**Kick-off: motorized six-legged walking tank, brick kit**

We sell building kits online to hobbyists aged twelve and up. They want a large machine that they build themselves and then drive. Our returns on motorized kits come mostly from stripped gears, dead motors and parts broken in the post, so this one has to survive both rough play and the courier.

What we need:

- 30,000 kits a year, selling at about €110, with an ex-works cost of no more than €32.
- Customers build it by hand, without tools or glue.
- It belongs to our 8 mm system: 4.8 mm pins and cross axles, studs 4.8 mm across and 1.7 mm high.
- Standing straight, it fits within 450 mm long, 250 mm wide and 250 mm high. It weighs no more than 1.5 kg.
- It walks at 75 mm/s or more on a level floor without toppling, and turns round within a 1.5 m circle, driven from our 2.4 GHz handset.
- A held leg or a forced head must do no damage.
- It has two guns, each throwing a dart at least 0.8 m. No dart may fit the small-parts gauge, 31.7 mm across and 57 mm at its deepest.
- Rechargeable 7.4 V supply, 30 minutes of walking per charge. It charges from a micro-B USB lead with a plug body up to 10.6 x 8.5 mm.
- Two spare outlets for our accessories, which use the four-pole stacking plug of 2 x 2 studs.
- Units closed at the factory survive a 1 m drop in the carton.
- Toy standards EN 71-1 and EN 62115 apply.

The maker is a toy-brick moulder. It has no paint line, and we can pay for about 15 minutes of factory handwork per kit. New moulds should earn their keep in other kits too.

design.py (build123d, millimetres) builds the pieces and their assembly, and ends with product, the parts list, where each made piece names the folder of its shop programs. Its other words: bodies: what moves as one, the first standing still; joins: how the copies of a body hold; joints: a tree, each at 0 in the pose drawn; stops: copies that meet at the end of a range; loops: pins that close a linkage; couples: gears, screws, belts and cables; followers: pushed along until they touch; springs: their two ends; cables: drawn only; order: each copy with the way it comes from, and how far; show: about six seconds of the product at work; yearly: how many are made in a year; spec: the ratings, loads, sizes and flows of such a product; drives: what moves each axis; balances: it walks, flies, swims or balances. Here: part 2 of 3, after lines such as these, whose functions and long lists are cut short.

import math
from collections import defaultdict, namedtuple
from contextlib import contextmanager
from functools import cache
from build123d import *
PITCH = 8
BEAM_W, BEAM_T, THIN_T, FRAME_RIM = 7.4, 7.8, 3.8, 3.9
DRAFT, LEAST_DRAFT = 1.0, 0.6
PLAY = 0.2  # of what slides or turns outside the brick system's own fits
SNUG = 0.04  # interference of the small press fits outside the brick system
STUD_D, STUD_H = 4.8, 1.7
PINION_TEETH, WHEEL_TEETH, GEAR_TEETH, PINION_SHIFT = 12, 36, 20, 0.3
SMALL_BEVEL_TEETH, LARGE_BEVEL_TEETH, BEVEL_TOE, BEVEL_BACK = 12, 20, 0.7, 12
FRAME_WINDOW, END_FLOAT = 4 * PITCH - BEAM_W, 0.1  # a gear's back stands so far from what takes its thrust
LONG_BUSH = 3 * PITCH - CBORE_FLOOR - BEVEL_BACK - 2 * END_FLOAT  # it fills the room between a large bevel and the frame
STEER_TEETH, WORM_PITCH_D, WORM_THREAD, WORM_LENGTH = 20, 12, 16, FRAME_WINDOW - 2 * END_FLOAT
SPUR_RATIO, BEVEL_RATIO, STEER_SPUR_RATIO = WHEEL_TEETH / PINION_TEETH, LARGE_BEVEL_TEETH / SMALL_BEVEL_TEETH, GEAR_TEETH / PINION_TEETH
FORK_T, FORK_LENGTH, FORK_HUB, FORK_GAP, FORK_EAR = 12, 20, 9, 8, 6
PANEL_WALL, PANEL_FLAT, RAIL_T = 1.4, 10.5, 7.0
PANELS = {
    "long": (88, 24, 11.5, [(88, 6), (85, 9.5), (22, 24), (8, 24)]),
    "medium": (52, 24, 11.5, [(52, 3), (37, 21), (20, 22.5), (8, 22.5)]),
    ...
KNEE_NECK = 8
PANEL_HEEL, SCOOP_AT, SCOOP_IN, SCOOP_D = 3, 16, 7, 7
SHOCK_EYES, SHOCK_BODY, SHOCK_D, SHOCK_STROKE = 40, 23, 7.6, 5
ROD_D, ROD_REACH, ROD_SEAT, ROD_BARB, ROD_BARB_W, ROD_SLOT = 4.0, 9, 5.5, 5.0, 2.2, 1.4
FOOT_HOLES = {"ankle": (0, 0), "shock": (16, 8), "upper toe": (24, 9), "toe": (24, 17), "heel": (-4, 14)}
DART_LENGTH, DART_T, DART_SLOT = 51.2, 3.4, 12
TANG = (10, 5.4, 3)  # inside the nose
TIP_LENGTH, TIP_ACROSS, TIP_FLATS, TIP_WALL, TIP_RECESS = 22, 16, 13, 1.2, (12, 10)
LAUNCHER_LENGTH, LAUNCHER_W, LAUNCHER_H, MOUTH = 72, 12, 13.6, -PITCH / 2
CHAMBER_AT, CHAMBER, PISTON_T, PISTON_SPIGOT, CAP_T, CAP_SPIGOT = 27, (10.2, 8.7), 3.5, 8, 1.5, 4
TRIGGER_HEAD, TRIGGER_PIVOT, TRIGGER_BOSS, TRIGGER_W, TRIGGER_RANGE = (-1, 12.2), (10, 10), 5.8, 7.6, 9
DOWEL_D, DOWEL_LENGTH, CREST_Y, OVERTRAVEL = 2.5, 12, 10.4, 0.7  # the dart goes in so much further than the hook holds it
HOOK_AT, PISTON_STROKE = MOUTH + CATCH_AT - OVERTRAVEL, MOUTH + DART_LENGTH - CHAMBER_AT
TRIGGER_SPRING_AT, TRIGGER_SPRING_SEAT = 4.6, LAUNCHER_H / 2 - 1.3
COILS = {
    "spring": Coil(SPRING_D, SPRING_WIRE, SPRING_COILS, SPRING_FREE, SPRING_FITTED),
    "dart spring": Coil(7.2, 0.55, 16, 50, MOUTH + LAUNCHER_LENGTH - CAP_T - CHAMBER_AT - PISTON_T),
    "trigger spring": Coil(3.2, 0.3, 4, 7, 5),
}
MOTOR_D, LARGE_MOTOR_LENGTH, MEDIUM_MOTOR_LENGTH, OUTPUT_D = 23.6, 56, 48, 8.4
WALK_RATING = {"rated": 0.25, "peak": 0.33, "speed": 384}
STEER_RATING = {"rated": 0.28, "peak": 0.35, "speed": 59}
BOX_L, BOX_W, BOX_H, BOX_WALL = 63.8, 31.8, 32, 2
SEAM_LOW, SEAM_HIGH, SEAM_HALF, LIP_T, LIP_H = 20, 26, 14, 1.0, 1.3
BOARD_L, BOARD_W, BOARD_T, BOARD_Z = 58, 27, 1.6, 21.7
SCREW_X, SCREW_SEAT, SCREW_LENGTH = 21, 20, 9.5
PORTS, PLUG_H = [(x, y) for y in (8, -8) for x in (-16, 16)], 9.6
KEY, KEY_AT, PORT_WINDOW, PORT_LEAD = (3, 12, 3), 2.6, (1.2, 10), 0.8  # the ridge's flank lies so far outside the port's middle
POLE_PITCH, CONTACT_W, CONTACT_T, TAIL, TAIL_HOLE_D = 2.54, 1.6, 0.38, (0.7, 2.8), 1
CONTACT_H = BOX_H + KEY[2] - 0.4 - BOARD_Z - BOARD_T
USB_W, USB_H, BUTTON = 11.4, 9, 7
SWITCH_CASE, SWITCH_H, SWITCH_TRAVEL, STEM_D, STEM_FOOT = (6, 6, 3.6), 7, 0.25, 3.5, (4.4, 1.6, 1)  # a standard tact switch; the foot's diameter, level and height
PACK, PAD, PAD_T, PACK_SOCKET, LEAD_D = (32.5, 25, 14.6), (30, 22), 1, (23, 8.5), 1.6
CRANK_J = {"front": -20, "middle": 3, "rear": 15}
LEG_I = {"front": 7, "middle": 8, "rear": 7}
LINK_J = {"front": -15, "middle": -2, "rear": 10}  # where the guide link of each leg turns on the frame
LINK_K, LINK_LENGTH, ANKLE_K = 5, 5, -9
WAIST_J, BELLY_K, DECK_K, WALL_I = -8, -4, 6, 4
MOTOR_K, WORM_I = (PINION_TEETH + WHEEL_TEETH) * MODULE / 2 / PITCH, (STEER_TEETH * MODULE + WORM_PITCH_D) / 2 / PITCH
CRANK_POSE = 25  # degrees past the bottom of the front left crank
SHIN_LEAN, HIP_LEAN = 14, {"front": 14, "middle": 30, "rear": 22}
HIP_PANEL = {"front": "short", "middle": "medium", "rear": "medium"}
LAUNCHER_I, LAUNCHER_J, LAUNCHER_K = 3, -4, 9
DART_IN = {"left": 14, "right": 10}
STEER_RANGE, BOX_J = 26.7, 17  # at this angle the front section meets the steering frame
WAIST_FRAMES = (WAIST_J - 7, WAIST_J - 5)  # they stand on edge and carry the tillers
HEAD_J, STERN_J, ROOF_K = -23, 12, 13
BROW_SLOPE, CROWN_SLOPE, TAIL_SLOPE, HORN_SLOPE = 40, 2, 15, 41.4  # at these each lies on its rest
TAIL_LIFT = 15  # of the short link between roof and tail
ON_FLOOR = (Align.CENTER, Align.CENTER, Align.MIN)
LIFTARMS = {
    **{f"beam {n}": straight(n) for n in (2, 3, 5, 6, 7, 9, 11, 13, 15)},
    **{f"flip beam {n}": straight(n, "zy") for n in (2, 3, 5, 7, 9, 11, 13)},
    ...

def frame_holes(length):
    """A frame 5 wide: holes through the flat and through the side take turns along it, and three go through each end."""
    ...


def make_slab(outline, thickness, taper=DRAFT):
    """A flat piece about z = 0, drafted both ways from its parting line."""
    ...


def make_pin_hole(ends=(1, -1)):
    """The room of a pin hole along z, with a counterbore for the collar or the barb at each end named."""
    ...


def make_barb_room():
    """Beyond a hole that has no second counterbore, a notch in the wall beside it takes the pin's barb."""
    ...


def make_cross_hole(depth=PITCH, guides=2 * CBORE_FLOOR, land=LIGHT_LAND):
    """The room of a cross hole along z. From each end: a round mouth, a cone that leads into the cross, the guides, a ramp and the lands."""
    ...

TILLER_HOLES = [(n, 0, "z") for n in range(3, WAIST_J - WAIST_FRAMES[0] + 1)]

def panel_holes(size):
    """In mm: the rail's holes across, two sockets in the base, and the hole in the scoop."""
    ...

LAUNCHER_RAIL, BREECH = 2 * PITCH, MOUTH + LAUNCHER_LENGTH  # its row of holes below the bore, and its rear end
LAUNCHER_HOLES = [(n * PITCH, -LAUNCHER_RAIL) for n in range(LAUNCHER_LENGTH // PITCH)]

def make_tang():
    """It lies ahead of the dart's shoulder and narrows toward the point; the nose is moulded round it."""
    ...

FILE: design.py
def make_dart_tip():
    """A soft bullet nose along -x from its back face, moulded round the dart's tang. Each side has a rimmed recess, with a tooth above and below and two ribs toward the point."""
    r, (long, high), tang = TIP_ACROSS / 2, TIP_RECESS, make_tang()
    middle = -long / 2 - TIP_WALL
    with BuildSketch() as outline:
        with Locations((middle, 0)):
            RectangleRounded(long + 2 * TIP_WALL, high + 2 * TIP_WALL, 1.5)
    with BuildSketch() as recess:
        with Locations((middle, 0)):
            RectangleRounded(long, high, 0.6)
        with Locations(*[(middle, side * high / 2) for side in (1, -1)]):
            Rectangle(2.4, 2.4, mode=Mode.SUBTRACT)
        with Locations(*[(middle - long / 2, side * high / 5) for side in (1, -1)]):
            Rectangle(6, TIP_WALL, mode=Mode.SUBTRACT)
    rim = make_slab(outline.sketch, TIP_FLATS)
    with BuildPart() as tip:
        with BuildSketch():
            with BuildLine():
                Polyline((-TIP_LENGTH, 0), (-0.4, 0), (-0.4, r - 1))
                TangentArc((r - TIP_LENGTH, r), (-0.4, r - 1), tangent=(1, 0))
                CenterArc((r - TIP_LENGTH, 0), r, 90, 90)
            make_face()
        revolve(axis=Axis.X)
        Box(3 * TIP_LENGTH, 2 * TIP_ACROSS, TIP_FLATS, mode=Mode.INTERSECT)
        add(rim)
        for way in (1, -1):
            extrude(Pos(0, 0, way * (TANG[2] / 2 + 2)) * recess.sketch, amount=r, dir=(0, 0, way), mode=Mode.SUBTRACT)
        add(tang, mode=Mode.SUBTRACT)
    return tip.part


# ---------------------------------------------------------------- motors, bought
MOTOR_HOLES = [(PITCH, 0), (-PITCH, 0), (0, PITCH), (0, -PITCH)]


def make_motor_case(length, lugs):
    """The face with the pin holes is z = 0, and the case lies below it."""
    pin_hole, gap = make_pin_hole(), (PITCH - BEAM_T) / 2
    with BuildPart() as case:
        with BuildSketch(Plane.XY.offset(-gap)):
            RectangleRounded(MOTOR_D, MOTOR_D, 8)
        extrude(amount=-(length - 2 * gap))
        chamfer(case.faces().sort_by(Axis.Z)[0].edges(), 1.5)
        for z in lugs:
            with Locations((0, 0, -z)):
                Box(4 * PITCH - 1, 2 * PITCH, BEAM_T)
        add([Pos(x, y, -PITCH / 2) * pin_hole for x, y in MOTOR_HOLES], mode=Mode.SUBTRACT)
        with Locations((0, 0, -5)):
            Cylinder(OUTPUT_D / 2 + 0.1, 10.2, mode=Mode.SUBTRACT)
    return case.part


def make_large_motor():
    return make_motor_case(LARGE_MOTOR_LENGTH, (12, 44))


def make_medium_motor():
    return make_motor_case(MEDIUM_MOTOR_LENGTH, ())


def make_motor_output():
    cross_hole = Pos(0, 0, -PITCH / 2) * make_cross_hole(PITCH)
    with BuildPart() as output:
        with Locations((0, 0, -5.1)):
            Cylinder(OUTPUT_D / 2, 9.8)
        add(cross_hole, mode=Mode.SUBTRACT)
    return output.part


# ---------------------------------------------------------------- battery box
BOX_HOLES = [((end * (BOX_H - PITCH / 2), y, BOX_H - PITCH / 2), end) for end in (-1, 1) for y in (-PITCH, 0, PITCH)]
SCREWS = [(-SCREW_X, 0), (SCREW_X, 0)]
BOARD_TOP, ROOF_Z = BOARD_Z + BOARD_T, BOX_H - BOX_WALL
# Each port's x points to its ridge, so the two ends of the box are turned half round; at every port the poles run supply, bridge 1, bridge 2, ground along its y
PORT_PLACES = [Location((x, y), 0 if x > 0 else 180) for x, y in PORTS]
POLES = [[(port * Pos(KEY_AT - CONTACT_T / 2, (n - 1.5) * POLE_PITCH)).position for n in range(4)] for port in PORT_PLACES]


def make_box_block(inset, start, end):
    """A block inside the box's outline at the seam, that narrows from one height toward the other."""
    grow = abs(start - SEAM_LOW) * math.tan(math.radians(LEAST_DRAFT))
    with BuildPart() as block:
        with BuildSketch(Plane.XY.offset(start)):
            RectangleRounded(BOX_L + 2 * (grow - inset), BOX_W + 2 * (grow - inset), 1)
        extrude(amount=end - start, taper=LEAST_DRAFT)
    return block.part


def make_above_seam():
    step = SEAM_HIGH - SEAM_LOW
    with BuildPart() as above:
        with BuildSketch(Plane.XZ):
            half = [(SEAM_HALF, SEAM_HIGH), (SEAM_HALF + step, SEAM_LOW), (BOX_L, SEAM_LOW), (BOX_L, 2 * BOX_H)]
            Polygon(*half, *[(-x, z) for x, z in half[::-1]], align=None)
        extrude(amount=BOX_W, both=True)
    return above.part


def make_usb_window():
    """It takes the largest body of a micro-B USB plug, 10.6 x 8.5."""
    with BuildPart() as window:
        with BuildSketch(Plane.XZ.offset(BOARD_W / 2)):
            with Locations((0, BOARD_TOP + 1.3)):
                Trapezoid(USB_W + 0.5, USB_H, 88, rotation=180)
        extrude(amount=2 * BOX_WALL)
    return window.part


def make_box_base():
    """Its floor is z = 0. Two hollow posts carry the board and take the screws from below; a lip at each end centres the lid."""
    outside, inside, above, window = make_box_block(0, SEAM_HIGH, 0), make_box_block(BOX_WALL, SEAM_HIGH, BOX_WALL), make_above_seam(), make_usb_window()
    with BuildPart() as base:
        add(outside)
        add([inside, above, window], mode=Mode.SUBTRACT)
        for end in (1, -1):
            lip = BOX_L / 2 - BOX_WALL - 0.1
            with BuildSketch(Plane.XZ):
                section = [(lip + 0.3, SEAM_LOW), (lip, SEAM_LOW), (lip - 0.1, SEAM_LOW + LIP_H), (lip - LIP_T, SEAM_LOW + LIP_H), (lip - LIP_T - 0.4, 1), (lip + 0.3, 1)]
                Polygon(*[(end * x, z) for x, z in section][::-end], align=None)
            extrude(amount=BOX_W / 2 - BOX_WALL - 0.15, both=True)
        with Locations(*SCREWS):
            Cone(4.1, 3.7, BOARD_Z, align=ON_FLOOR)
            Cone(2.8, 2.5, SCREW_SEAT, align=ON_FLOOR, mode=Mode.SUBTRACT)
            Cylinder(1.25, BOARD_Z, align=ON_FLOOR, mode=Mode.SUBTRACT)
    return base.part


def make_port_ridge():
    """On z = 0, about the middle of its port. It lets the plug on one way only."""
    with BuildPart() as ridge:
        with BuildSketch():
            with Locations((KEY_AT + KEY[0] / 2, 0)):
                Rectangle(*KEY[:2])
        extrude(amount=KEY[2], taper=LEAST_DRAFT)
        chamfer(ridge.faces().sort_by(Axis.Z)[-1].edges(), 0.3)
    return ridge.part


def make_port_lead_in():
    """Above z = 0, under a port's window: it steers the contacts in as the lid comes down."""
    with BuildPart() as lead_in:
        with BuildSketch(Plane.XY.offset(PORT_LEAD)):
            with Locations((KEY_AT - PORT_WINDOW[0] / 2, 0)):
                Rectangle(*PORT_WINDOW)
        extrude(amount=-PORT_LEAD, taper=-35)
    return lead_in.part


def make_box_lid():
    """Studs on the 8 mm grid, a ridge for each port with a window that lets its contacts up, and three pin holes in each end."""
    outside, inside, above, window = make_box_block(0, SEAM_LOW, BOX_H), make_box_block(BOX_WALL, SEAM_LOW, ROOF_Z), make_above_seam(), make_usb_window()
    pin_hole, barb_room, ridge, lead_in = make_pin_hole((-1,)), make_barb_room(), make_port_ridge(), make_port_lead_in()
    grid = [(i * PITCH + PITCH / 2, j * PITCH + PITCH / 2) for i in range(-2, 2) for j in range(-2, 2)]
    with BuildPart() as lid:
        add(outside)
        add(above, mode=Mode.INTERSECT)
        add([inside, window], mode=Mode.SUBTRACT)
        with BuildSketch(Plane.XY.offset(BOX_H - BEAM_T)):
            with Locations(*[(end * (BOX_H - RAIL_T + 3.04), 0) for end in (1, -1)]):
                Rectangle(6, 2 * PITCH + BEAM_W)
        extrude(amount=BEAM_T - 1, taper=-LEAST_DRAFT)
        with Locations(*[(x, y, BOARD_TOP) for x, y in SCREWS]):
            Cone(2.3, 2.5, ROOF_Z - BOARD_TOP + 0.5, align=ON_FLOOR)
            Cylinder(0.88, ROOF_Z - BOARD_TOP + 0.6, align=ON_FLOOR, mode=Mode.SUBTRACT)
        with BuildSketch(Plane.XY.offset(BOX_H)):
            with Locations(*[spot for spot in grid if math.hypot(*spot) > PITCH]):
                Circle(STUD_D / 2)
                Circle(STUD_D / 2 - 1, mode=Mode.SUBTRACT)
        extrude(amount=STUD_H)
        with BuildSketch(Plane.XY.offset(BOX_H)):
            RectangleRounded(BUTTON + 0.5, BUTTON + 0.5, 1.2)
            with Locations(*[port * Pos(KEY_AT - PORT_WINDOW[0] / 2, 0) for port in PORT_PLACES]):
                Rectangle(*PORT_WINDOW)
        extrude(amount=-BOX_WALL, mode=Mode.SUBTRACT)
        add([Pos(0, 0, ROOF_Z) * port * lead_in for port in PORT_PLACES], mode=Mode.SUBTRACT)
        add([Pos(0, 0, BOX_H) * port * ridge for port in PORT_PLACES])
        add([Plane(centre, z_dir=(-end, 0, 0)) * room for centre, end in BOX_HOLES for room in (pin_hole, barb_room)], mode=Mode.SUBTRACT)
    return lid.part


def make_button():
    """From its flange under the lid's roof; the bore grips the switch's stem."""
    with BuildPart() as button:
        with BuildSketch():
            RectangleRounded(BUTTON + 2, BUTTON + 2, 1.5)
        extrude(amount=1)
        with BuildSketch(Plane.XY.offset(1)):
            RectangleRounded(BUTTON, BUTTON, 1)
        extrude(amount=BOX_WALL + 0.8, taper=DRAFT)
        Cylinder((STEM_D - SNUG) / 2, 2, align=ON_FLOOR, mode=Mode.SUBTRACT)
    return button.part


def make_board():
    with BuildPart() as board:
        with BuildSketch():
            RectangleRounded(BOARD_L, BOARD_W, 1)
            with Locations(*SCREWS):
                Circle(1.25, mode=Mode.SUBTRACT)
            with Locations(*[pole for port in POLES for pole in port]):
                Circle(TAIL_HOLE_D / 2, mode=Mode.SUBTRACT)
        extrude(amount=BOARD_T)
    return board.part


def make_switch():
    across, level, high = STEM_FOOT
    with BuildPart() as switch:
        Box(*SWITCH_CASE, align=ON_FLOOR)
        with Locations((0, 0, level - SWITCH_TRAVEL)):
            Cylinder(across / 2 + 0.05, high + SWITCH_TRAVEL, align=ON_FLOOR, mode=Mode.SUBTRACT)
            Cylinder(STEM_D / 2 + 0.05, SWITCH_H, align=ON_FLOOR, mode=Mode.SUBTRACT)
    return switch.part


def make_switch_stem():
    across, level, high = STEM_FOOT
    with BuildPart() as stem:
        with Locations((0, 0, level)):
            Cylinder(across / 2, high, align=ON_FLOOR)
            Cylinder(STEM_D / 2, SWITCH_H - level, align=ON_FLOOR)
    return stem.part


def make_battery():
    with BuildPart() as battery:
        Box(*PACK, align=ON_FLOOR)
        fillet(battery.edges().filter_by(Axis.X), 1.5)
    return battery.part


def make_foam_pad():
    with BuildPart() as pad:
        Box(*PAD, PAD_T, align=ON_FLOOR)
    return pad.part


def make_screw():
    with BuildPart() as screw:
        with BuildSketch(Plane.XZ):
            Polygon((0, -SCREW_LENGTH), (0.2, -SCREW_LENGTH), (1.1, 1.76 - SCREW_LENGTH), (1.1, 0), (2.1, 0), (2.1, 1.06), (1.4, 1.83), (0, 1.83), align=None)
        revolve(axis=Axis.Z)
    return screw.part


CONTACT_OUTLINE = [(TAIL[0] / 2, -TAIL[1]), (TAIL[0] / 2, 0), (CONTACT_W / 2, 0), (CONTACT_W / 2, CONTACT_H - 0.4), (CONTACT_W / 2 - 0.4, CONTACT_H)]
CONTACT_OUTLINE += [(-x, y) for x, y in CONTACT_OUTLINE[::-1]]


def make_contact():
    """A flat blade along +y; its shoulders stand on the board, and its tail is soldered through it."""
    with BuildPart() as contact:
        with BuildSketch():
            Polygon(*CONTACT_OUTLINE, align=None)
        extrude(amount=CONTACT_T / 2, both=True)
    return contact.part


def make_plug():
    """The stacking plug of a motor's lead: it holds on two studs, four springs in its recess wipe the contacts on the ridge, and its top is a port again."""
    ridge, studs = make_port_ridge(), [(-PITCH / 2, side * PITCH / 2) for side in (1, -1)]
    with BuildPart() as plug:
        Box(2 * PITCH - 0.2, 2 * PITCH - 0.2, PLUG_H, align=ON_FLOOR)
        with Locations(*studs):
            Cylinder((STUD_D - SNUG) / 2, STUD_H + 0.3, align=ON_FLOOR, mode=Mode.SUBTRACT)
        with Locations((KEY_AT + KEY[0] + 0.1, 0)):
            Box(KEY[0] + 1.1, KEY[1] + PLAY, KEY[2] + PLAY, align=(Align.MAX, Align.CENTER, Align.MIN), mode=Mode.SUBTRACT)
        with Locations(*[(KEY_AT - CONTACT_T - 1, (n - 1.5) * POLE_PITCH, KEY[2] / 2) for n in range(4)]):
            Cylinder(1, CONTACT_W - 0.4, rotation=(90, 0, 0))
        with Locations(*[(x, y, PLUG_H) for x, y in studs]):
            Cylinder(STUD_D / 2, STUD_H, align=ON_FLOOR)
        add(Pos(0, 0, PLUG_H) * ridge)
    return plug.part


# ---------------------------------------------------------------- the kit: each piece is a colour and a shape
X, Y, Z = Vector(1, 0, 0), Vector(0, 1, 0), Vector(0, 0, 1)
AXES = {"x": X, "y": Y, "z": Z}
COLOURS = {"Red": "#d0201c plastic", "Black": "#1b1b1d plastic", "Grey": "#a9acae plastic", "Dark": "#55585c plastic", "Blue": "#1f56c4 plastic", "Tan": "#c9b383 plastic", "Green": "#2f8f6b plastic", "Orange": "#e8722a plastic"}

KNEE_HUBS = {f"knee hub {angle}": angle for angle in (SHIN_LEAN, *HIP_LEAN.values())}

# The holes of each shape: centre and kind
HOLES = {
    **{name: [((u * PITCH, v * PITCH, 0), kind) for u, v, kind in holes] for name, (_, holes) in LIFTARMS.items()},
    **{f"frame {n}": [((u * PITCH, v * PITCH, 0), kind) for u, v, kind in frame_holes(n)] for n in (7, 11)},
    **{f"{size} panel {hand}": [((x, y * way, z), kind) for (x, y, z), kind in panel_holes(size)] for size in PANELS for hand, way in (("A", 1), ("B", -1))},
    **{name: [((0, 0, 0), "z")] for name in ("roller", "shock body", "shock rod")},
    **{name: [((0, 0, 0), "cross")] for name in ("bush", "pinion", "gear", "clutch hub", "worm wheel", "worm")},
    "bearing beam": [((u * PITCH, 0, 0), "z") for u in range(3)],
    "tiller": [((u * PITCH, 0, 0), kind) for u, _, kind in TILLER_HOLES],
    **{name: [((0, 0, BEVEL_BACK - 2), "cross")] for name in ("small bevel", "large bevel")},
    **{name: [((x, y, -PITCH / 2), "z") for x, y in MOTOR_HOLES] for name in ("large motor", "medium motor")},
    **{f"{name} output": [((0, 0, -PITCH / 2), "cross")] for name in ("large motor", "medium motor")},
    "box lid": [(centre, "x") for centre, _ in BOX_HOLES],
    "dish": [((0, 0, BEAM_T / 2), "z")],
    **{name: [((0, 0, 0), "cross")] for name in KNEE_HUBS},
    "foot plate": [((x, y, 0), "cross") for x, y in FOOT_HOLES.values()],
    "launcher": [((x, y, 0), "z") for x, y in LAUNCHER_HOLES],
}
FLAT = {*LIFTARMS, *KNEE_HUBS, "foot plate", "launcher", "trigger"}  # turned over, these are their own mirror image

SPOTS, BODIES = defaultdict(list), defaultdict(list)
ORDER, JOINS, JOINTS, LOOPS, COUPLES, FOLLOWERS, STOPS, SPRINGS, DRIVES, CABLES = ([] for _ in range(10))
FILLED, OPEN = {}, []  # what stands in each place, and every hole
Copy = namedtuple("Copy", "name shape plane")
now = {"side": 1, "base": Plane.XY, "body": "rear frame", "steps": ORDER}


@contextmanager
def working(**changes):
    """Builds on another side, base plane, body or group for a while. All is written for the left side; side = -1 mirrors it."""
    before = dict(now)
    now.update(changes)
    yield
    now.update(before)


@contextmanager
def group(name):
    """What is built aside first; attach() then puts it on."""
    steps = []
    with working(steps=steps):
        yield
    now["steps"].append({"group": name, "steps": steps})


def at(i, j, k):
    return Vector(i, j, k) * PITCH


def turned(plane, v):
    v = Vector(v)
    return plane.x_dir * v.X + plane.y_dir * v.Y + plane.z_dir * v.Z


def heading(v):
    v = turned(now["base"], v)
    return Vector(v.X * now["side"], v.Y, v.Z)


def world(point):
    origin = now["base"].origin
    return Vector(origin.X * now["side"], origin.Y, origin.Z) + heading(point)


def listed(v):
    return [round(c, 4) + 0.0 for c in v]


def key(point):
    return tuple(round(c + 0.0137, 1) for c in world(point))


def step(names, way, travel=None):
    """One step of the order. The way is where it comes from, or several moves outward from its place."""
    moves = {"path": [listed(heading(move)) for move in way]} if isinstance(way, list) else {"from": listed(heading(way)), "travel": travel or 2 * PITCH}
    now["steps"].append({"put": names, **moves})


def place(piece, plane):
    """Lists one copy of a piece, with its holes."""
    shape = piece.split(" ", 1)[1] if piece.split()[0] in COLOURS else piece[0].lower() + piece[1:]
    if now["side"] < 0 and " panel " in piece:
        piece = piece[:-1] + {"A": "B", "B": "A"}[piece[-1]]
    flip = -1 if now["side"] < 0 and shape in FLAT else 1
    SPOTS[piece].append(Location(Plane(world(plane.origin), heading(plane.x_dir), heading(plane.z_dir) * flip)))
    copy = Copy(f"{piece}-{len(SPOTS[piece])}", shape, plane)
    BODIES[now["body"]].append(copy.name)
    OPEN.extend((key(hole(copy, n)), copy.name, kind) for n, (_, kind) in enumerate(HOLES.get(shape, ())))
    return copy


def hole(copy, n):
    return copy.plane.origin + turned(copy.plane, HOLES[copy.shape][n][0])


def facing(origin, axis):
    """A plane square to an axis, its x as near to the model's x (or y) as may be."""
    x = Y if abs(axis.X) > 0.9 else X
    return Plane(origin, x - axis * x.dot(axis), axis)


def pins(centres, way, piece="Black friction pin", path=None):
    """Pushes a pin into each of these holes from that side; the rest of it stands out for the next piece."""
    names = []
    for centre in centres:
        names.append(place(piece, facing(centre + way * PITCH / 2, way)).name)
        FILLED.update({key(centre + way * PITCH * n): (names[-1], what) for n, what in enumerate(("prong", "shank", "prong") if "long" in piece else ("prong", "prong"))})
    if names:
        step(names, path or way)


def put(piece, plane, way, short=(), long=(), smooth=(), travel=None):
    """Puts a piece on from that side. short, long and smooth: the places of its holes that go onto new pins in what lies behind."""
    first = (way[0] if isinstance(way, list) else way).normalized()
    for centres, pin in ((short, "Black friction pin"), (long, "Blue long pin"), (smooth, "Tan smooth pin")):
        pins([c - first * PITCH for c in centres], first, pin)
    copy = place(piece, plane)
    step([copy.name], way, travel or (3 if long else 2) * PITCH)
    return copy


def beam(piece, start, along, way, short=(), long=(), smooth=(), normal=None, travel=None):
    """A liftarm from its hole 0 along a direction, its flat square to the way it comes from; pins go by the numbers of its holes."""
    plane = Plane(start, along, normal or way)
    centres = lambda numbers: [hole(Copy("", piece.split(" ", 1)[1], plane), n) for n in numbers]
    return put(piece, plane, way, centres(short), centres(long), centres(smooth), travel)


def axle(pitches, middle, way, travel=None, x=None, kind="axle"):
    plane = Plane(middle, x, way) if x else facing(middle, way)
    copy = put(f"Grey {kind} {pitches}", plane, way, travel=travel or (pitches + 1) * PITCH)
    FILLED.update({key(middle + way * mm): (copy.name, "axle") for mm in range(1 - 4 * pitches, 4 * pitches)})
    return copy


def attach(name, way, travel=None):
    step(["@" + name], way, travel)


def dish(centre, way):
    """A dish on a pin in this hole."""
    put("Dark dish", facing(centre + way * (PITCH - BEAM_T / 2), way), way, short=[centre + way * PITCH])


def hinge(name, on, point, axis, **more):
    """A hinge between that body and the one being built. Both sides turn about the same axis."""
    JOINTS.append({"name": name, "type": "hinge", "on": on, "moves": now["body"], "at": listed(world(point)), "axis": listed(axis), **more})


def found_joins():
    """Prongs snap into their holes; the sprung ridges in the middle of a long pin press on its hole, and the lands of a cross hole on its axle."""
    for spot, name, kind in OPEN:
        rod, what = FILLED.get(spot, (None, None))
        if what == "prong":
            yield [rod, name, "snap"]
        elif what == "shank" or what == "axle" and kind in ("cross", "firm"):
            yield [rod, name, "press"]


# ---------------------------------------------------------------- legs
def leg_pose(pair, side):
    """The crank pin from the crank axle, and the way up the leg from it, which the guide link sets."""
    turn = math.radians(CRANK_POSE + 180 * ((pair == "middle") != (side < 0)))
    pin = Vector(0, math.sin(turn), -math.cos(turn)) * PITCH
    reach = at(0, LINK_J[pair] - CRANK_J[pair], LINK_K) - pin
    across = X.cross(reach).normalized() * math.sqrt((LINK_LENGTH * PITCH) ** 2 - reach.length**2 / 4)
    return pin, max(reach / 2 + across, reach / 2 - across, key=lambda v: v.Z).normalized()


def toe_drop(pair, side):
    pin, up = leg_pose(pair, side)
    forward, down = FOOT_HOLES["toe"]
    return BEAM_W / 2 - (pin + up * (ANKLE_K * PITCH - down) - up.cross(X) * forward).Z


CRANK_Z = max(toe_drop(pair, side) for pair in CRANK_J for side in (1, -1))
SIDES = {"left": 1, "right": -1}


def panel_pair(size, strip, first, pinned, base, along, normal, tip=None):
    """Two panels with their rails pinned either side of a strip, whose hole 0 lies so many pitches from their base. tip: where a cross block follows the strip."""
    across = normal.cross(along)
    put(f"Red {size} panel A", Plane(base + across * PITCH / 2, along, normal), normal)
    middle = beam(strip, base + along * (first + 0.5) * PITCH, along, -across, long=pinned)
    if tip:
        block = beam("Black cross block", base + along * (tip + 0.5) * PITCH, -along, -across, long=(1,), normal=normal)
        axle(2, hole(block, 0) - normal * PITCH / 2, normal, x=along)
    put(f"Red {size} panel B", Plane(base - across * PITCH / 2, along, normal), -across)
    return middle


def leg_armour(name, size, strip, first, knee, lean, rising, socket):
    """A pair of panels that rises or falls from the knee and leans in. Each has a knee hub in a socket, and slides onto its own end of the knee axle."""
    s, c = math.sin(math.radians(lean)), math.cos(math.radians(lean))
    along, normal = Vector(-s, 0, rising * c), Vector(c, 0, rising * s)
    base, across = knee + along * KNEE_NECK, normal.cross(along)
    for hand, way in (("A", across), ("B", -across)):
        with group(f"{name} {hand}"):
            put(f"Red {size} panel {hand}", Plane(base + way * PITCH / 2, along, normal), normal)
            hub = put(f"Black knee hub {lean}", Plane(knee + way * socket * PITCH, along, Y * rising), -along)
            FILLED[key(hub.plane.origin + along * (KNEE_NECK + PITCH / 2))] = (hub.name, "prong")
            if hand == "A":
                middle = beam(strip, base + along * (first + 0.5) * PITCH, along, -across, long=(0, -1))
                if "flip" in strip:
                    dish(hole(middle, 1), normal)
        attach(f"{name} {hand}", way, 5 * PITCH)


def link_line(pair):
    """From the guide link's axle to the top of its leg."""
    pin, up = leg_pose(pair, now["side"])
    return pin + up * LINK_K * PITCH - at(0, LINK_J[pair] - CRANK_J[pair], LINK_K)


def link_axle(pair):
    """It goes into its post from the inside, and the wall then shuts its head in."""
    pitches = LEG_I[pair] - WALL_I - 1
    with working(body=f"{pair} {'left' if now['side'] > 0 else 'right'} link"):
        axle(pitches, at(WALL_I + (pitches + 1) / 2, LINK_J[pair], LINK_K), -X, x=link_line(pair), kind="stop axle")


def build_cranks(pair):
    """On each side a crank on the axle's end, above it the link that guides the top of the leg, and below it a strip that backs the leg against side loads."""
    frame, layers = "front frame" if pair == "front" else "rear frame", LEG_I[pair] - WALL_I - 2
    for side_name, side in SIDES.items():
        name, (pin, _) = f"{pair} {side_name}", leg_pose(pair, side)
        hip, pivot = at(LEG_I[pair], CRANK_J[pair], 0) + pin, at(LEG_I[pair] - 1, LINK_J[pair], LINK_K)
        with working(side=side, body=frame):
            strips = [at(WALL_I + 2 + n, CRANK_J[pair] - 2, BELLY_K) for n in range(layers)]
            pins([strips[0] + at(-1, j, 0) for j in (0, 4)], X, "Blue long pin" if layers > 1 else "Black friction pin")
            for start in strips:
                beam("Black beam 5", start, Y, X, travel=3 * PITCH)
        with working(side=side, body=f"{pair} cranks"):
            beam("Black crank", hip - pin - X * PITCH, pin, X)
            pins([hip - X * PITCH], X, "Tan smooth pin")
        with working(side=side, body=f"{name} link"):
            top = hole(beam("Black link", pivot, link_line(pair), X), LINK_LENGTH)
            pins([top], X, "Tan smooth pin")
            del FILLED[key(top + X * PITCH)]
            hinge(f"{name} link", frame, pivot, X)
            LOOPS.append({"between": [f"{name} link", f"{name} leg"], "at": listed(world(top + X * PITCH)), "axis": [1, 0, 0]})


def build_leg(pair, side_name):
    name, (pin, up) = f"{pair} {side_name}", leg_pose(pair, SIDES[side_name])
    with working(side=SIDES[side_name], base=Plane(now["base"].origin + at(LEG_I[pair], CRANK_J[pair], 0) + pin, X, up), body=f"{name} leg"):
        hinge(f"{name} hip", f"{pair} cranks", at(0, 0, 0), X)
        with group(f"{name} leg"):
            leg_pieces(name, HIP_PANEL[pair], HIP_LEAN[pair])
        attach(f"{name} leg", X)


def leg_pieces(name, hip_panel, hip_lean):
    """From the crank pin: x outward, y back, z up the leg."""
    leg, ankle, top_eye, knee = f"{name} leg", at(0, 0, ANKLE_K), at(0, -2, -5), at(5, 0, 1)
    beam("Black beam 15", at(0, 0, LINK_K), -Z, X)
    beam("Black knee bracket", at(1, 0, 1), X, X, short=(0, 1), normal=-Y)
    with group(f"{name} collar"):
        beam("Black beam 3", at(-1, 1, 2), X, -Y)
        pins([at(i, 1, 2) for i in (1, -1)], -Y, "Blue long pin")
        put("Black roller", facing(at(-1, 0, 2), -Y), -Y, travel=3 * PITCH)
    attach(f"{name} collar", Y, 3 * PITCH)
    beam("Black beam 3", at(-1, -1, 2), X, -Y)
    beam("Black cross block", at(1, 0, LINK_K), -Z, X, short=(1,), normal=Y)
    axle(2, at(1, 0, LINK_K), -Y)
    beam("Black shock bracket", at(1, 0, -3), -Z, X, short=(0, 4), normal=-X)
    with group(f"{name} blocks"):
        beam("Black axle block", at(1, -1, -6), X, -Y)
        for i in (1, 2):
            axle(3, at(i, 0, -6), Y)
    attach(f"{name} blocks", -Y, 4 * PITCH)
    beam("Black axle block", at(1, 1, -6), X, Y)
    axle(3, at(1, 0, -8), -Y)
    for way in (Y, -Y):
        put("Red bush", facing(at(1, 0, -8) + way * PITCH, way), way)
    pins([top_eye + X * PITCH], -X, "Tan smooth pin")
    with group(f"{name} shock"):
        with working(body=f"{name} shock"):
            body = put("Red shock body", Plane(top_eye, -Z, X), X)
            spring = put("Spring", Plane(top_eye - Z * SHOCK_BODY, X, -Z), -Z)
            hinge(f"{name} shock", leg, top_eye, X)
        with working(body=f"{name} shock rod"):
            rod = put("Black shock rod", Plane(low_eye := top_eye - Z * SHOCK_EYES, Z, X), -Z, travel=30)
    attach(f"{name} shock", -X)
    JOINS.append([rod.name, body.name, "snap"])
    JOINTS.append({"name": f"{name} spring", "type": "slide", "on": f"{name} shock", "moves": f"{name} shock rod", "at": listed(world(low_eye)), "axis": listed(heading(Z)), "range": [0, SHOCK_STROKE]})
    STOPS.extend({"joint": f"{name} spring", "at": end, "between": [rod.name, body.name]} for end in (0, SHOCK_STROKE))
    SPRINGS.append({"copy": spring.name, "from": [f"{name} shock", listed(world(top_eye - Z * SHOCK_BODY))], "to": [f"{name} shock rod", listed(world(low_eye + Z * ROD_SEAT))]})
    LOOPS.append({"between": [f"{name} shock rod", f"{name} foot"], "at": listed(world(low_eye)), "axis": [1, 0, 0]})
    with working(body=f"{name} foot"):
        hinge(f"{name} ankle", leg, ankle, X)
        spots = {part: ankle - Y * forward - Z * down for part, (forward, down) in FOOT_HOLES.items()}
        for part in ("ankle", "shock"):
            axle(2, spots[part], X)
        put("Black foot plate", Plane(ankle - X * 6, -Y, X), -X)
        for part in ("upper toe", "toe", "heel"):
            axle(2, spots[part], X)
            put("Black roller", facing(spots[part], X), X)
        put("Black foot plate", Plane(ankle + X * 6, -Y, X), X)
    axle(5, knee, -Y)
    leg_armour(f"{name} shin", "long", "Black beam 5", 3, knee, SHIN_LEAN, -1, 1)
    leg_armour(f"{name} hip", hip_panel, "Black flip beam 3", 1, knee, hip_lean, 1, 2)


# ---------------------------------------------------------------- frames
# A section is built from its right wall outward: the gear decks and their shafts while all is open, then the other decks, then the left wall piece by piece.
# A wall has rails and a post for each guide link outside, and uprights inside: (piece, j, k of hole 0 or of a frame's middle).
# decks: j and k of the middle of each level frame between the walls
Section = namedtuple("Section", "colour rails uprights pairs decks ties")
FRONT_J, MIDDLE_J, REAR_J = CRANK_J.values()
REAR = Section("Grey",
               rails=[("Grey beam 15", -4, DECK_K), ("Grey beam 15", 2, 0), ("Grey beam 15", -4, BELLY_K), ("Grey beam 5", REAR_J - 2, BELLY_K)],
               uprights=[("Grey beam 15", -4, -5), *[("Grey frame 11", j, 1) for j in (0, 6, 12)], ("Grey beam 9", 16, BELLY_K), ("Grey beam 5", MIDDLE_J, 5)],
               pairs=("middle", "rear"),
               decks={"gears": [(j, 0) for j in (-3, MIDDLE_J, 9, REAR_J)], "motors": [(-3, 2), (-3, BELLY_K), (MIDDLE_J, BELLY_K)],
                      "others": [(REAR_J, BELLY_K), *[(j, -2) for j in (MIDDLE_J, 9, REAR_J)], *[(j, DECK_K) for j in (-3, MIDDLE_J, 9)]]},
               ties=[])
FRONT = Section("Black",
                rails=[("Black beam 9", FRONT_J - 1, 0), ("Grey beam 11", FRONT_J - 3, BELLY_K)],
                uprights=[("Black beam 13", FRONT_J - 1, BELLY_K), ("Black frame 11", FRONT_J + 3, 1), ("Black beam 11", FRONT_J + 7, BELLY_K)],
                pairs=("front",),
                decks={"gears": [(j, 0) for j in (FRONT_J, FRONT_J + 6)], "others": [(FRONT_J, BELLY_K), *[(j, k) for j in (FRONT_J, FRONT_J + 6) for k in (2, 4, DECK_K)]]},
                ties=[(j, k) for j in WAIST_FRAMES for k in (BELLY_K, BELLY_K + 2)])
BEARING_PINS = [(MIDDLE_J + d, 0) for d in (-1, 1)]  # long pins through wall, deck and the bearing beams of the middle crank axle


def wall_holes(piece, plane):
    """j and k of the holes that run across the robot."""
    copy = Copy("", piece.split(" ", 1)[1], plane)
    return [(round(c.Y / PITCH), round(c.Z / PITCH)) for n, (_, kind) in enumerate(HOLES[copy.shape]) if kind == "z" for c in [hole(copy, n)]]


def wall_layout(section):
    """The rails, the posts and the uprights of a wall; with each upright, its holes by what they are pinned to."""
    rails = [(piece, Plane(at(WALL_I + 1, j, k), Y, X)) for piece, j, k in section.rails]
    posts = [(f"{section.colour} beam 5", Plane(at(WALL_I + 1, LINK_J[pair], LINK_K - 4), Z, X)) for pair in section.pairs]
    outside = {spot for piece, plane in rails + posts for spot in wall_holes(piece, plane)}
    inside = {(j + d, k) for decks in section.decks.values() for j, k in decks for d in (-1, 1)} | set(section.ties)
    uprights = []
    for piece, j, k in section.uprights:
        plane, pinned = Plane(at(WALL_I, j, k), Z, X), defaultdict(list)
        for spot in wall_holes(piece, plane):
            pinned["bearing" if spot in BEARING_PINS else ("nothing", "rail", "deck", "both")[(spot in outside) + 2 * (spot in inside)]].append(at(WALL_I, *spot))
        uprights.append((piece, plane, pinned))
    return rails, posts, uprights


def right_wall(name, section):
    """From the outside in, with pins standing ready for the decks."""
    rails, posts, uprights = wall_layout(section)
    with working(side=-1), group(name):
        step([place(*outer).name for outer in rails + posts], -X)
        for pair in section.pairs:
            link_axle(pair)
        for piece, plane, pinned in uprights:
            put(piece, plane, -X, pinned["rail"], pinned["both"])
            pins(pinned["deck"], -X)
            pins(pinned["bearing"], -X, "Blue long pin")
    attach(name, Z)


def left_wall(section):
    """From the inside out, so that no piece goes onto more than eight pins."""
    rails, posts, uprights = wall_layout(section)
    for piece, plane, pinned in uprights:
        put(piece, plane, X, pinned["deck"], pinned["both"], travel=5 * PITCH)
        pins(pinned["rail"], X)
    for rail in rails:
        put(*rail, X, travel=4 * PITCH)
    for pair, post in zip(section.pairs, posts):
        with group(f"{pair} post"):
            put(*post, X)
            link_axle(pair)
        attach(f"{pair} post", X)


def decks(section, which):
    for j, k in section.decks[which]:
        put(f"{'Grey' if k == BELLY_K else section.colour} frame 7", Plane(at(0, j, k), X, Z), X, travel=8 * PITCH)


def spun(axis, ratio):
    """Where the x of a turning piece points, with the cranks as posed. The small bevels stand half a tooth on, to mesh."""
    lead = 180 / SMALL_BEVEL_TEETH if abs(ratio) == BEVEL_RATIO else 0
    return (Y if axis == X else X).rotate(Axis((0, 0, 0), axis), ratio * CRANK_POSE + lead)


def couple(follows, drive, ratio, follower, driver):
    COUPLES.append({"follows": follows, "drive": drive, "ratio": ratio, "between": [follower.name, driver.name]})


def small_bevel(pair, way, ratio):
    """The deck is open above and below: finger and thumb hold the bevel against its wall while the shaft comes."""
    return put("Dark small bevel", Plane(at(0, CRANK_J[pair], 0), spun(Y, ratio), way), Z, travel=3 * PITCH)

def crank_axle(pair, frame, side):
    """The large bevel is pushed into mesh and backed: by a bush, or in the middle, where it has two meshes, by one of two bearing beams.
    Timing: every large bevel is meshed with the arms of its cross square to the deck, and the cranks later go on half a turn apart. A tooth out shows as 18 degrees."""
    centre, out, x, body = at(0, CRANK_J[pair], 0), X * side, spun(X, 1), f"{pair} cranks"
    with working(body=body):
        gear = put("Tan large bevel", Plane(centre, x, out), [out * 6, Z * 3 * PITCH])
    if pair == "middle":
        bearing = beam("Grey bearing beam", centre + out * 2 * PITCH - Y * PITCH, Y, Z, normal=out)
        pins([hole(bearing, n) + out * 2 * PITCH for n in (0, 2)], -out, "Blue long pin", path=[out * 3 * PITCH])
    with working(body=body):
        if pair != "middle":
            bush = put("Grey long bush", Plane(centre + out * (BEVEL_BACK + END_FLOAT + LONG_BUSH / 2), x, out), Z)
        shaft = axle(2 * LEG_I[pair] - 1, centre, X, x=x)
        if pair != "middle":
            JOINS.append([shaft.name, bush.name, "press"])
        hinge("walk" if pair == "middle" else body, frame, centre, X)
    return gear


def clutch(name, drum, plane):
    """A drum and its hub, built aside; the hub's arms hold it in."""
    with group(name):
        outer = put(drum, plane, plane.z_dir)
        hub = put("Tan clutch hub", plane, plane.z_dir)
    JOINS.append([hub.name, outer.name, "clamp"])
    return outer


def motor(size, face, x):
    """The case goes onto two pins, and its output onto the end of an axle."""
    pins([face + X * side * PITCH - Y * PITCH / 2 for side in (1, -1)], Y)
    case = place(f"{size} motor", Plane(face, X, -Y))
    with working(body=f"{size.lower()} motor"):
        output = place(f"{size} motor output", Plane(face, x, -Y))
    step([case.name, output.name], Y, 12 * PITCH)
    return [case.name, output.name]


def build_shafts():
    # The main shafts, with 12 to 20 teeth at each crank axle, and the 36-tooth wheel on its slip clutch
    beam("Grey bearing beam", at(-2, MIDDLE_J - 1, 0), Y, [X * 10, Z * 2 * PITCH], normal=-X)
    with working(body="rear shaft"):
        back, last = small_bevel("middle", Y, -BEVEL_RATIO), small_bevel("rear", -Y, -BEVEL_RATIO)
        axle(11, at(0, 9, 0), Y, 16 * PITCH, spun(Y, -BEVEL_RATIO))
        hinge("rear shaft", "rear frame", at(0, 9, 0), Y)
    x = spun(Y, BEVEL_RATIO)
    with working(body="main shaft"):
        ahead = small_bevel("middle", -Y, BEVEL_RATIO)
        wheel = clutch("walking clutch", "Dark wheel", Plane(at(0, 0, 0), x, Y))
        attach("walking clutch", Z, 4 * PITCH)
        shaft = axle(9, Y * (WAIST_J * PITCH + FORK_LENGTH - FORK_HUB + 1 + 4.5 * PITCH), -Y, x=x)
        hinge("main shaft", "rear frame", at(0, 0, 0), Y)
    middle, rear = crank_axle("middle", "rear frame", 1), crank_axle("rear", "rear frame", -1)
    couple("rear shaft", "walk", -BEVEL_RATIO, back, middle)
    couple("rear cranks", "rear shaft", -1 / BEVEL_RATIO, rear, last)
    couple("main shaft", "walk", BEVEL_RATIO, ahead, middle)
    return wheel, shaft


def build_walking_motor(wheel):
    # The large motor and its 12-tooth pinion
    fast, k = spun(Y, -BEVEL_RATIO * SPUR_RATIO), MOTOR_K
    beam("Grey flip beam 7", at(-3, -1, k), X, Z, short=(0, 6))
    with working(body="large motor"):
        pinion = put("Grey pinion", Plane(at(0, 0, k), fast, Y), Z)
    pins([at(i, -1, k) for i in (2, -2)], Y, "Blue long pin")
    for i in (2, -2):
        put("Black roller", facing(at(i, 0, k), Y), Y, travel=3 * PITCH)
    beam("Grey beam 7", at(-3, 1, k), X, Y)
    with working(body="large motor"):
        axle(4, at(0, 0.5, k), Y, x=fast)
        hinge("large motor", "rear frame", at(0, 0, k), Y)
    DRIVES.append({"joint": "walk", "by": motor("Large", at(0, 1.5, k), fast), **WALK_RATING})
    couple("large motor", "main shaft", -SPUR_RATIO, pinion, wheel)


def build_steering():
    # The medium motor, 12 to 20 teeth, and the worm and its wheel in a frame under the waist
    pivot, x = at(0, WAIST_J, BELLY_K), X.rotate(Axis.Y, 180 / PINION_TEETH)
    beam("Grey beam 7", at(-3, MIDDLE_J + 3, BELLY_K), X, Y, short=(1, 5))
    with working(body="medium motor"):
        pinion = put("Grey pinion", Plane(at(0, 0, BELLY_K), x, Y), -Z)
        axle(9, at(0, MIDDLE_J, BELLY_K), Y, x=x)
        hinge("medium motor", "rear frame", at(0, 0, BELLY_K), Y)
    DRIVES.append({"joint": "steer", "by": motor("Medium", at(0, MIDDLE_J + 3.5, BELLY_K), x), **STEER_RATING})
    beam("Grey beam 11", at(-3, WAIST_J - 2, BELLY_K - 1), Y, -Z, short=(5, 9))
    for i in (3, 1, -1):
        beam("Grey beam 6", at(i, WAIST_J + 2, BELLY_K - 1), Y, -Z, short=(1, 5) if i == 3 else (5,))
    frame = put("Grey frame 11", Plane(pivot, X, Z), [Z * 10, -Y * 8 * PITCH], short=[pivot + at(i, j, 0) for i, j in ((3, 2), (1, 2), (-1, 2), (-3, 2), (-3, -2))])
    beam("Grey T beam", pivot + at(0, 1, -1), -Y, -Z, short=(4, 5))
    with working(body="worm shaft"):
        gear = put("Tan gear", Plane(at(WORM_I, 0, BELLY_K), X, Y), X, travel=4 * PITCH)
        worm = put("Grey worm", Plane(pivot + at(WORM_I, 0, 0), -X, Y), Z)
        axle(12, at(WORM_I, WAIST_J + 3.5, BELLY_K), -Y, x=X)
        hinge("worm shaft", "rear frame", pivot + at(WORM_I, 0, 0), Y)
    with working(body="front frame"):
        wheel = put("Tan worm wheel", Plane(pivot, X, Z), [Z * 2 * PITCH, -Y * 6 * PITCH])
        hinge("steer", "rear frame", pivot, Z, range=[-STEER_RANGE, STEER_RANGE])
    beam("Grey T beam", pivot + at(0, 0, 1), Y, [Z * 9, -Y * 6 * PITCH], short=(4, 5), normal=Z)
    couple("worm shaft", "steer", -STEER_TEETH, worm, wheel)
    couple("medium motor", "worm shaft", -STEER_SPUR_RATIO, pinion, gear)
    put("Black frame 7", Plane(at(0, -2, BELLY_K - 2), X, Z), -Z, short=[at(i, j, BELLY_K - 2) for i, j in ((3, -4), (-3, -4), (-3, 0))])
    return frame


def build_universal_joint(shaft):
    centre, x = at(0, WAIST_J, 0), spun(Y, BEVEL_RATIO)
    across = Y.cross(x)
    with group("universal joint"):
        with working(body="main shaft"):
            fork = put("Grey joint fork", Plane(centre, Y, x), Y)
        with working(body="joint cross"):
            cross = put("Tan joint cross", Plane(centre, x, Y), -Y)
            hinge("joint cross", "main shaft", centre, x)
        with working(body="front shaft"):
            front_fork = put("Grey joint fork", Plane(centre, -Y, across), -Y)
    attach("universal joint", -Y)
    JOINS.extend([[shaft.name, fork.name, "press"], [cross.name, fork.name, "snap"], [cross.name, front_fork.name, "snap"]])
    LOOPS.append({"between": ["joint cross", "front shaft"], "at": listed(world(centre + across * (FORK_GAP + FORK_T) / 4)), "axis": listed(across)})
    return front_fork


def build_rear():
    right_wall("rear right wall", REAR)
    decks(REAR, "gears")
    wheel, shaft = build_shafts()
    decks(REAR, "motors")
    build_walking_motor(wheel)
    steering_frame = build_steering()
    decks(REAR, "others")
    left_wall(REAR)
    for side in SIDES.values():
        with working(side=side):
            beam("Black beam 3", at(WALL_I + 2, MIDDLE_J - 1, 0), Y, X, short=(0, 2), travel=3 * PITCH)
            beam("Grey beam 7", at(WALL_I + 2, LINK_J["middle"], -1), Z, X, short=(2, 4), travel=3 * PITCH)
    beam("Grey T beam", at(0, WAIST_J, DECK_K + 1), Y, Z, short=(4, 5))
    return build_universal_joint(shaft), steering_frame


def cable(d, *points):
    CABLES.append({"d": d, "finish": "black rubber", "through": [["rear frame", listed(world(point)), listed(heading(way))] for point, way in points]})


def build_battery_box():
    # It stands on end at the tail, with its ports and button facing back
    beam("Grey beam 7", at(-3, BOX_J, 1), X, Z, short=(0, 6))
    beam("Grey beam 7", at(-3, BOX_J, 2), X, Z, short=(1, 5))
    box = Plane(at(0, BOX_J - 3.5, 6.5), Z, Y)
    spot = box.from_local_coords
    with group("battery box"):
        base = put("Dark box base", box, Y)
        pad = put("Foam pad", box.offset(BOX_WALL), Y, travel=BOX_H)
        battery = put("Battery", box.offset(BOX_WALL + PAD_T), Y, travel=BOX_H)
        with group("receiver"):
            board = put("Board", box.offset(BOARD_Z), Y)
            switch = place("Switch", box.offset(BOARD_TOP))
            with working(body="button"):
                stem = place("Switch stem", box.offset(BOARD_TOP))
            step([switch.name, stem.name], Y, 2 * PITCH)
            contacts = [place("Contact", Plane(spot((pole.X, pole.Y, BOARD_TOP)), X, Z)) for port in POLES for pole in port]
            step([contact.name for contact in contacts], Y)
            with working(body="button"):
                button = put("Green button", box.offset(BOARD_TOP + SWITCH_H - 2), Y)
        attach("receiver", Y)
        lid = put("Grey box lid", box, Y)
        step([place("Screw", Plane(spot((x, y, SCREW_SEAT)), Z, -Y)).name for x, y in SCREWS], -Y, BOX_H)
    pins([at(i, BOX_J, 2) for i in (1, -1)], Z)
    attach("battery box", Z)
    JOINS.extend([[pad.name, base.name, "glue"], [battery.name, pad.name, "glue"], *[[part.name, board.name, "solder"] for part in (switch, *contacts)], [button.name, stem.name, "press"]])
    JOINTS.append({"name": "button", "type": "slide", "on": "rear frame", "moves": "button", "at": listed(world(spot((0, 0, BOARD_TOP)))), "axis": [0, -1, 0], "range": [0, SWITCH_TRAVEL]})
    STOPS.extend({"joint": "button", "at": end, "between": [stem.name, switch.name]} for end in (0, SWITCH_TRAVEL))
    for y in (PACK_SOCKET[1] - 1, PACK_SOCKET[1] + 1):
        cable(1.3, (spot((PACK[0] / 2, y, PITCH)), Z), (spot((PACK_SOCKET[0], y, BOARD_Z)), Y))
    leads = ([(at(0, 1.5, MOTOR_K) + Y * LARGE_MOTOR_LENGTH, Y), (at(2.9, 13, 3.5), Y)],
             [(at(0, STERN_J, BELLY_K) + Z * MOTOR_D / 2, Z), (at(1.2, STERN_J, 0), Z), (at(2.3, 12.5, 4.8), (Y + Z).normalized()), (at(2.9, 15.5, 8), Y)])
    for (x, y), lead in zip(PORTS, leads):
        plug = put("Plug", Plane(spot((x, y, BOX_H)), Z * math.copysign(1, x), Y), Y)
        JOINS.append([plug.name, lid.name, "press"])
        cable(LEAD_D, *lead, (spot((x, y + 2 * PITCH, BOX_H - 4)), Y), (spot((x, y + PITCH, BOX_H + PLUG_H / 2)), -X))


def build_front(fork, steering_frame):
    """The front section goes onto the universal joint. Two tillers share the worm wheel's torque, each by a slip clutch; their axle and a tongue above close the waist."""
    x, from_behind = spun(Y, BEVEL_RATIO), [-Z * PITCH, Y * 8 * PITCH]
    with working(body="front frame"):
        with group("front section"):
            right_wall("front right wall", FRONT)
            decks(FRONT, "gears")
            with working(body="front shaft"):
                bevel = small_bevel("front", Y, BEVEL_RATIO)
                put("Grey bush", Plane(at(0, FRONT_J + 3, 0), x, Y), Z)
                shaft = axle(10, Y * (WAIST_J * PITCH - FORK_LENGTH + FORK_HUB - 1 - 5 * PITCH), Y, x=x)
                hinge("front shaft", "front frame", at(0, FRONT_J + 6, 0), Y)
            couple("front cranks", "front shaft", 1 / BEVEL_RATIO, crank_axle("front", "front frame", -1), bevel)
            for j in WAIST_FRAMES:
                last = put("Black frame 7", Plane(at(0, j, BELLY_K + 1), X, Y), X, travel=8 * PITCH)
                pins([at(0, j, BELLY_K + 3)], -Z, path=from_behind)
            clutch("upper tiller", "Black tiller", Plane(at(0, WAIST_J, BELLY_K + 2), -Y, -Z))
            attach("upper tiller", from_behind)
            decks(FRONT, "others")
            left_wall(FRONT)
            for j in (WAIST_J - 4, WAIST_J - 8):
                beam("Black beam 7", at(-3, j, DECK_K + 1), X, Z, short=(0, 6))
        attach("front section", -Y, 3 * PITCH)
        JOINS.append([shaft.name, fork.name, "press"])
        pins([at(0, j, BELLY_K - 1) for j in WAIST_FRAMES], -Z)
        clutch("lower tiller", "Black tiller", Plane(at(0, WAIST_J, BELLY_K - 2), -Y, Z))
        attach("lower tiller", -Z)
        axle(5, at(0, WAIST_J, BELLY_K), -Z)
        beam("Grey beam 9", at(0, WAIST_J, DECK_K + 2), -Y, Z, short=(4, 8), smooth=(0,))
        STOPS.extend({"joint": "steer", "at": end, "between": [last.name, steering_frame.name]} for end in (-STEER_RANGE, STEER_RANGE))


# ---------------------------------------------------------------- turret, head and armour
def sloping(angle):
    """Toward the tail and up by the angle, and the upper normal of that line."""
    a = math.radians(angle)
    return Vector(0, math.cos(a), math.sin(a)), Vector(0, -math.sin(a), math.cos(a))


def socket(copy, n, way=1):
    """A hole of a piece, and the side from which the next piece goes onto it."""
    return hole(copy, n), turned(copy.plane, AXES[HOLES[copy.shape][n][1]]) * way


def swing(piece, onto, own, angle):
    """Puts a piece by its own hole of that number onto one friction pin, and turns it by the angle."""
    (point, way), (centre, kind) = onto, HOLES[piece.split(" ", 1)[1]][own]
    inward = AXES[kind] * (-1 if piece.endswith("panel B") and kind == "y" else 1)
    seat = Location(facing(point + way * PITCH, way)) * Rot(0, 0, angle) * Location(facing(Vector(centre), inward)).inverse()
    return put(piece, Plane(seat), way, short=[point + way * PITCH], travel=12)


def mount(onto, links, panel, own, angle):
    """A panel on a chain of connectors: each link is (piece, its hole on the pin, angle, the hole for the next, and the side)."""
    for piece, first, turn, second, way in links:
        onto = socket(swing(piece, onto, first, turn), second, way)
    return swing(panel, onto, own, angle)


def build_launcher(name):
    """Its maker builds and welds it: the plunger and its spring from behind, the trigger and its spring from above."""
    plane = Plane(at(LAUNCHER_I, LAUNCHER_J, LAUNCHER_K) + Z * LAUNCHER_RAIL, Y, X)
    spot = lambda x, y=0, z=0: plane.from_local_coords((x, y, z))
    ends = [spot(CHAMBER_AT + PISTON_T), spot(BREECH - CAP_T)], [spot(TRIGGER_SPRING_AT, TRIGGER_SPRING_SEAT + up) for up in (COILS["trigger spring"].fitted, 0)]
    with group(f"{name} launcher"):
        launcher = put("Grey launcher", plane, Z)
        with working(body=f"{name} plunger"):
            plunger = put("Black plunger", Plane(spot(CHAMBER_AT), Z, Y), Y, travel=LAUNCHER_LENGTH)
            springs = [put("Dart spring", Plane(ends[0][0], Z, Y), Y, travel=LAUNCHER_LENGTH)]
        cap = put("Grey breech cap", Plane(spot(BREECH), Z, -Y), Y)
        springs.append(put("Trigger spring", Plane(ends[1][1], X, Z), Z))
        with working(body=f"{name} trigger"):
            trigger = put("Black trigger", plane, Z)
            dowel = put("Dowel", Plane(spot(*TRIGGER_PIVOT, -DOWEL_LENGTH / 2), Y, X), X)
            hinge(f"{name} trigger", "rear frame", spot(*TRIGGER_PIVOT), X, range=[0, TRIGGER_RANGE])
    pins([at(WALL_I, j, LAUNCHER_K) for j in (LAUNCHER_J, MIDDLE_J)], -X)
    attach(f"{name} launcher", -X)
    JOINS.extend([[cap.name, launcher.name, "weld"], [dowel.name, trigger.name, "press"]])
    JOINTS.append({"name": f"{name} plunger", "type": "slide", "on": "rear frame", "moves": f"{name} plunger", "at": listed(world(spot(CHAMBER_AT))), "axis": [0, 1, 0], "range": [0, PISTON_STROKE]})
    STOPS.append({"joint": f"{name} plunger", "at": 0, "between": [plunger.name, launcher.name]})
    STOPS.extend({"joint": f"{name} trigger", "at": end, "between": [trigger.name, launcher.name]} for end in (0, TRIGGER_RANGE))
    for spring, part, (moving, fixed) in zip(springs, ("plunger", "trigger"), ends):
        SPRINGS.append({"copy": spring.name, "from": ["rear frame", listed(world(fixed))], "to": [f"{name} {part}", listed(world(moving))]})
    return launcher, plunger, trigger


def build_dart(name, launcher, plunger, trigger):
    """It is pushed in until the trigger's hook holds it against the plunger."""
    home, mouth = DART_IN[name] - DART_LENGTH, launcher.plane.origin + Y * MOUTH
    plane = Plane(mouth + Y * home, Y, X)
    with working(body=f"{name} dart"), group(f"{name} dart"):
        dart = put("Grey dart", plane, Y)
        tip = put("Grey dart tip", plane, -Y)
    attach(f"{name} dart", -Y, 3 * PITCH)
    JOINS.append([tip.name, dart.name, "weld"])  # the nose is moulded onto the shaft, in a TPE that fuses with ABS
    JOINTS.append({"name": f"{name} dart", "type": "slide", "on": "rear frame", "moves": f"{name} dart", "at": listed(world(mouth)), "axis": [0, -1, 0], "range": [home, DART_IN[name]],
                   "comes_out": True, "after": {f"{name} trigger": TRIGGER_RANGE}, "holds_by": [trigger.name, dart.name]})
    STOPS.append({"joint": f"{name} dart", "at": home, "between": [tip.name, launcher.name]})
    FOLLOWERS.append({"joint": f"{name} plunger", "between": [plunger.name, dart.name], "toward": -1})


def build_turret():
    launchers = {}
    for side_name, side in SIDES.items():
        with working(side=side):
            beam("Grey flip beam 2", at(LAUNCHER_I, LAUNCHER_J, DECK_K + 1), Z, -X, short=(0,))
            launchers[side_name] = build_launcher(side_name)
            dish(hole(beam("Black T beam", at(WALL_I + 1, MIDDLE_J + 3, DECK_K + 2), -Y, X, short=(3, 5)), 0), X)
    for side in SIDES.values():
        with working(side=side):
            put("Black frame 7", Plane(at(1, 1, DECK_K + 3), Y, X), Z, short=[at(1, j, DECK_K + 1) for j in (-1, 1)], travel=6 * PITCH)
    put("Black frame 7", Plane(at(0, STERN_J, DECK_K + 3), Z, Y), Y, short=[at(i, STERN_J, DECK_K) for i in (2, -2)])
    put("Black roller", facing(at(0, STERN_J, ROOF_K), Z), Z, short=[at(0, STERN_J, ROOF_K)])  # the tail's rest
    for j in (-1, 3):
        beam("Black beam 3", at(-1, j, ROOF_K - 1), X, Z, short=(0, 2))
    with group("roof"):
        ridge = panel_pair("large", "Black flip beam 13", -2, (4, 10), at(0, 6.5, ROOF_K), -Y, Z)
        dish(hole(ridge, 3), Z)
    pins([at(0, j, ROOF_K - 1) for j in (-1, 3)], Z)
    attach("roof", Z)
    pins([hole(ridge, 0)], X)
    link = beam("Red beam 2", at(1, 8, ROOF_K), sloping(TAIL_LIFT)[0], X)
    pins([hole(link, 1)], -X, "Blue long pin")
    with group("tail"):
        along, normal = sloping(TAIL_SLOPE)
        panel_pair("wide", "Dark beam 7", -1, (2, 6), base := hole(link, 1) + (along / 2 - X) * PITCH, along, normal)
    attach("tail", [-X * (2 * PITCH + 1), Z * 4 * PITCH])
    beam("Red beam 3", hole(link, 1) - X * 2 * PITCH, -Z, [-X * 9, -Y * 6, Z * 5 * PITCH], normal=-X)
    scoop = base + along * SCOOP_AT + X * (PITCH / 2 + PANELS["wide"][1] - SCOOP_IN) - normal * PITCH / 2
    for side in SIDES.values():
        with working(side=side):
            swing("Red blade panel B", (scoop, -normal), 1, -104)
    return launchers


def build_head():
    """Two centre posts ahead of the front frame carry the brow and the nose; the crown and the horns stand on the frame."""
    nose_j, ties = HEAD_J - 3, (-1, -5)
    with group("head"):
        with group("brow"):
            along, normal = sloping(BROW_SLOPE)
            panel_pair("wide", "Dark beam 7", -2, (3, 6), at(0, HEAD_J, DECK_K) - along * 1.5 * PITCH, -along, normal, tip=6)
        step([place("Black beam 7", Plane(at(1, HEAD_J, 0), Z, X)).name] + [place("Black beam 5", Plane(at(1, HEAD_J + 1, k), -Y, X)).name for k in ties], -X)
        pins([at(1, HEAD_J, k) for k in (DECK_K, 3, 1, *ties)] + [at(1, nose_j, k) for k in ties], -X, "Blue long pin")
        beam("Black flip beam 11", at(0, HEAD_J, -7), Z, -X, travel=3 * PITCH)
        beam("Black flip beam 9", at(0, nose_j, -6), Z, -X, normal=Y, travel=3 * PITCH)  # the brow lies on its top
        attach("brow", -X, 3 * PITCH)
        beam("Black beam 7", at(-1, HEAD_J, 0), Z, -X)
        for k in ties:
            beam("Black beam 5", at(-1, HEAD_J + 1, k), -Y, -X)
        corner, slant = at(0, nose_j - 1, -6), Vector(1, 0, -1).normalized()
        back = beam("Red small L beam", corner - slant * 2 * PITCH, slant, -Y, short=(2,))
        pins([hole(back, n) for n in (1, 3)], -Y, "Blue friction pin")
        beam("Red small L beam", corner - slant * 2 * PITCH - Y * PITCH, slant, -Y)
        beam("Red beam 3", at(-1, nose_j - 1, -2), X, -Y, short=(1,))
    pins([at(0, HEAD_J + 1, k) for k in (BELLY_K, 0)], -Y)
    attach("head", -Y)
    along, normal = sloping(CROWN_SLOPE)
    pivot = at(0, WAIST_J - 9, DECK_K + 2)
    beam("Black beam 3", pivot + at(-1, -1, -1), X, Z, short=(0, 2))  # the crown's rest
    with group("crown"):
        with group("crown panels"):
            panel_pair("medium", "Dark beam 7", -2, (3, 6), pivot - along * 1.5 * PITCH, -along, normal)
        beam("Black flip beam 2", pivot + at(1, 1, 0), -Y, Z)
        pins([pivot + X * PITCH], -X, "Blue long pin")
        attach("crown panels", -X, 3 * PITCH)
        beam("Black flip beam 2", pivot + at(-1, 1, 0), -Y, -X, normal=Z)
    pins([pivot + at(i, 1, -1) for i in (1, -1)], Z)
    attach("crown", Z)
    along, normal = sloping(HORN_SLOPE)
    for side in SIDES.values():
        with working(side=side):
            beam("Black small L beam", at(WALL_I + 1, FRONT_J - 3, DECK_K - 1), Y, X, short=(2, 4), normal=-X)  # the horn's rest
            horn = beam("Red bent beam", top := at(WALL_I + 1, FRONT_J - 1, DECK_K + 2), -along, X, short=(0,))
            for first, pinned in ((-1.5, (1, 2)), (3.5, (5, 6))):
                put("Red blade panel A", Plane(top + X * PITCH / 2 - along * first * PITCH, -along, normal), X, short=[hole(horn, n) + X * PITCH for n in pinned])
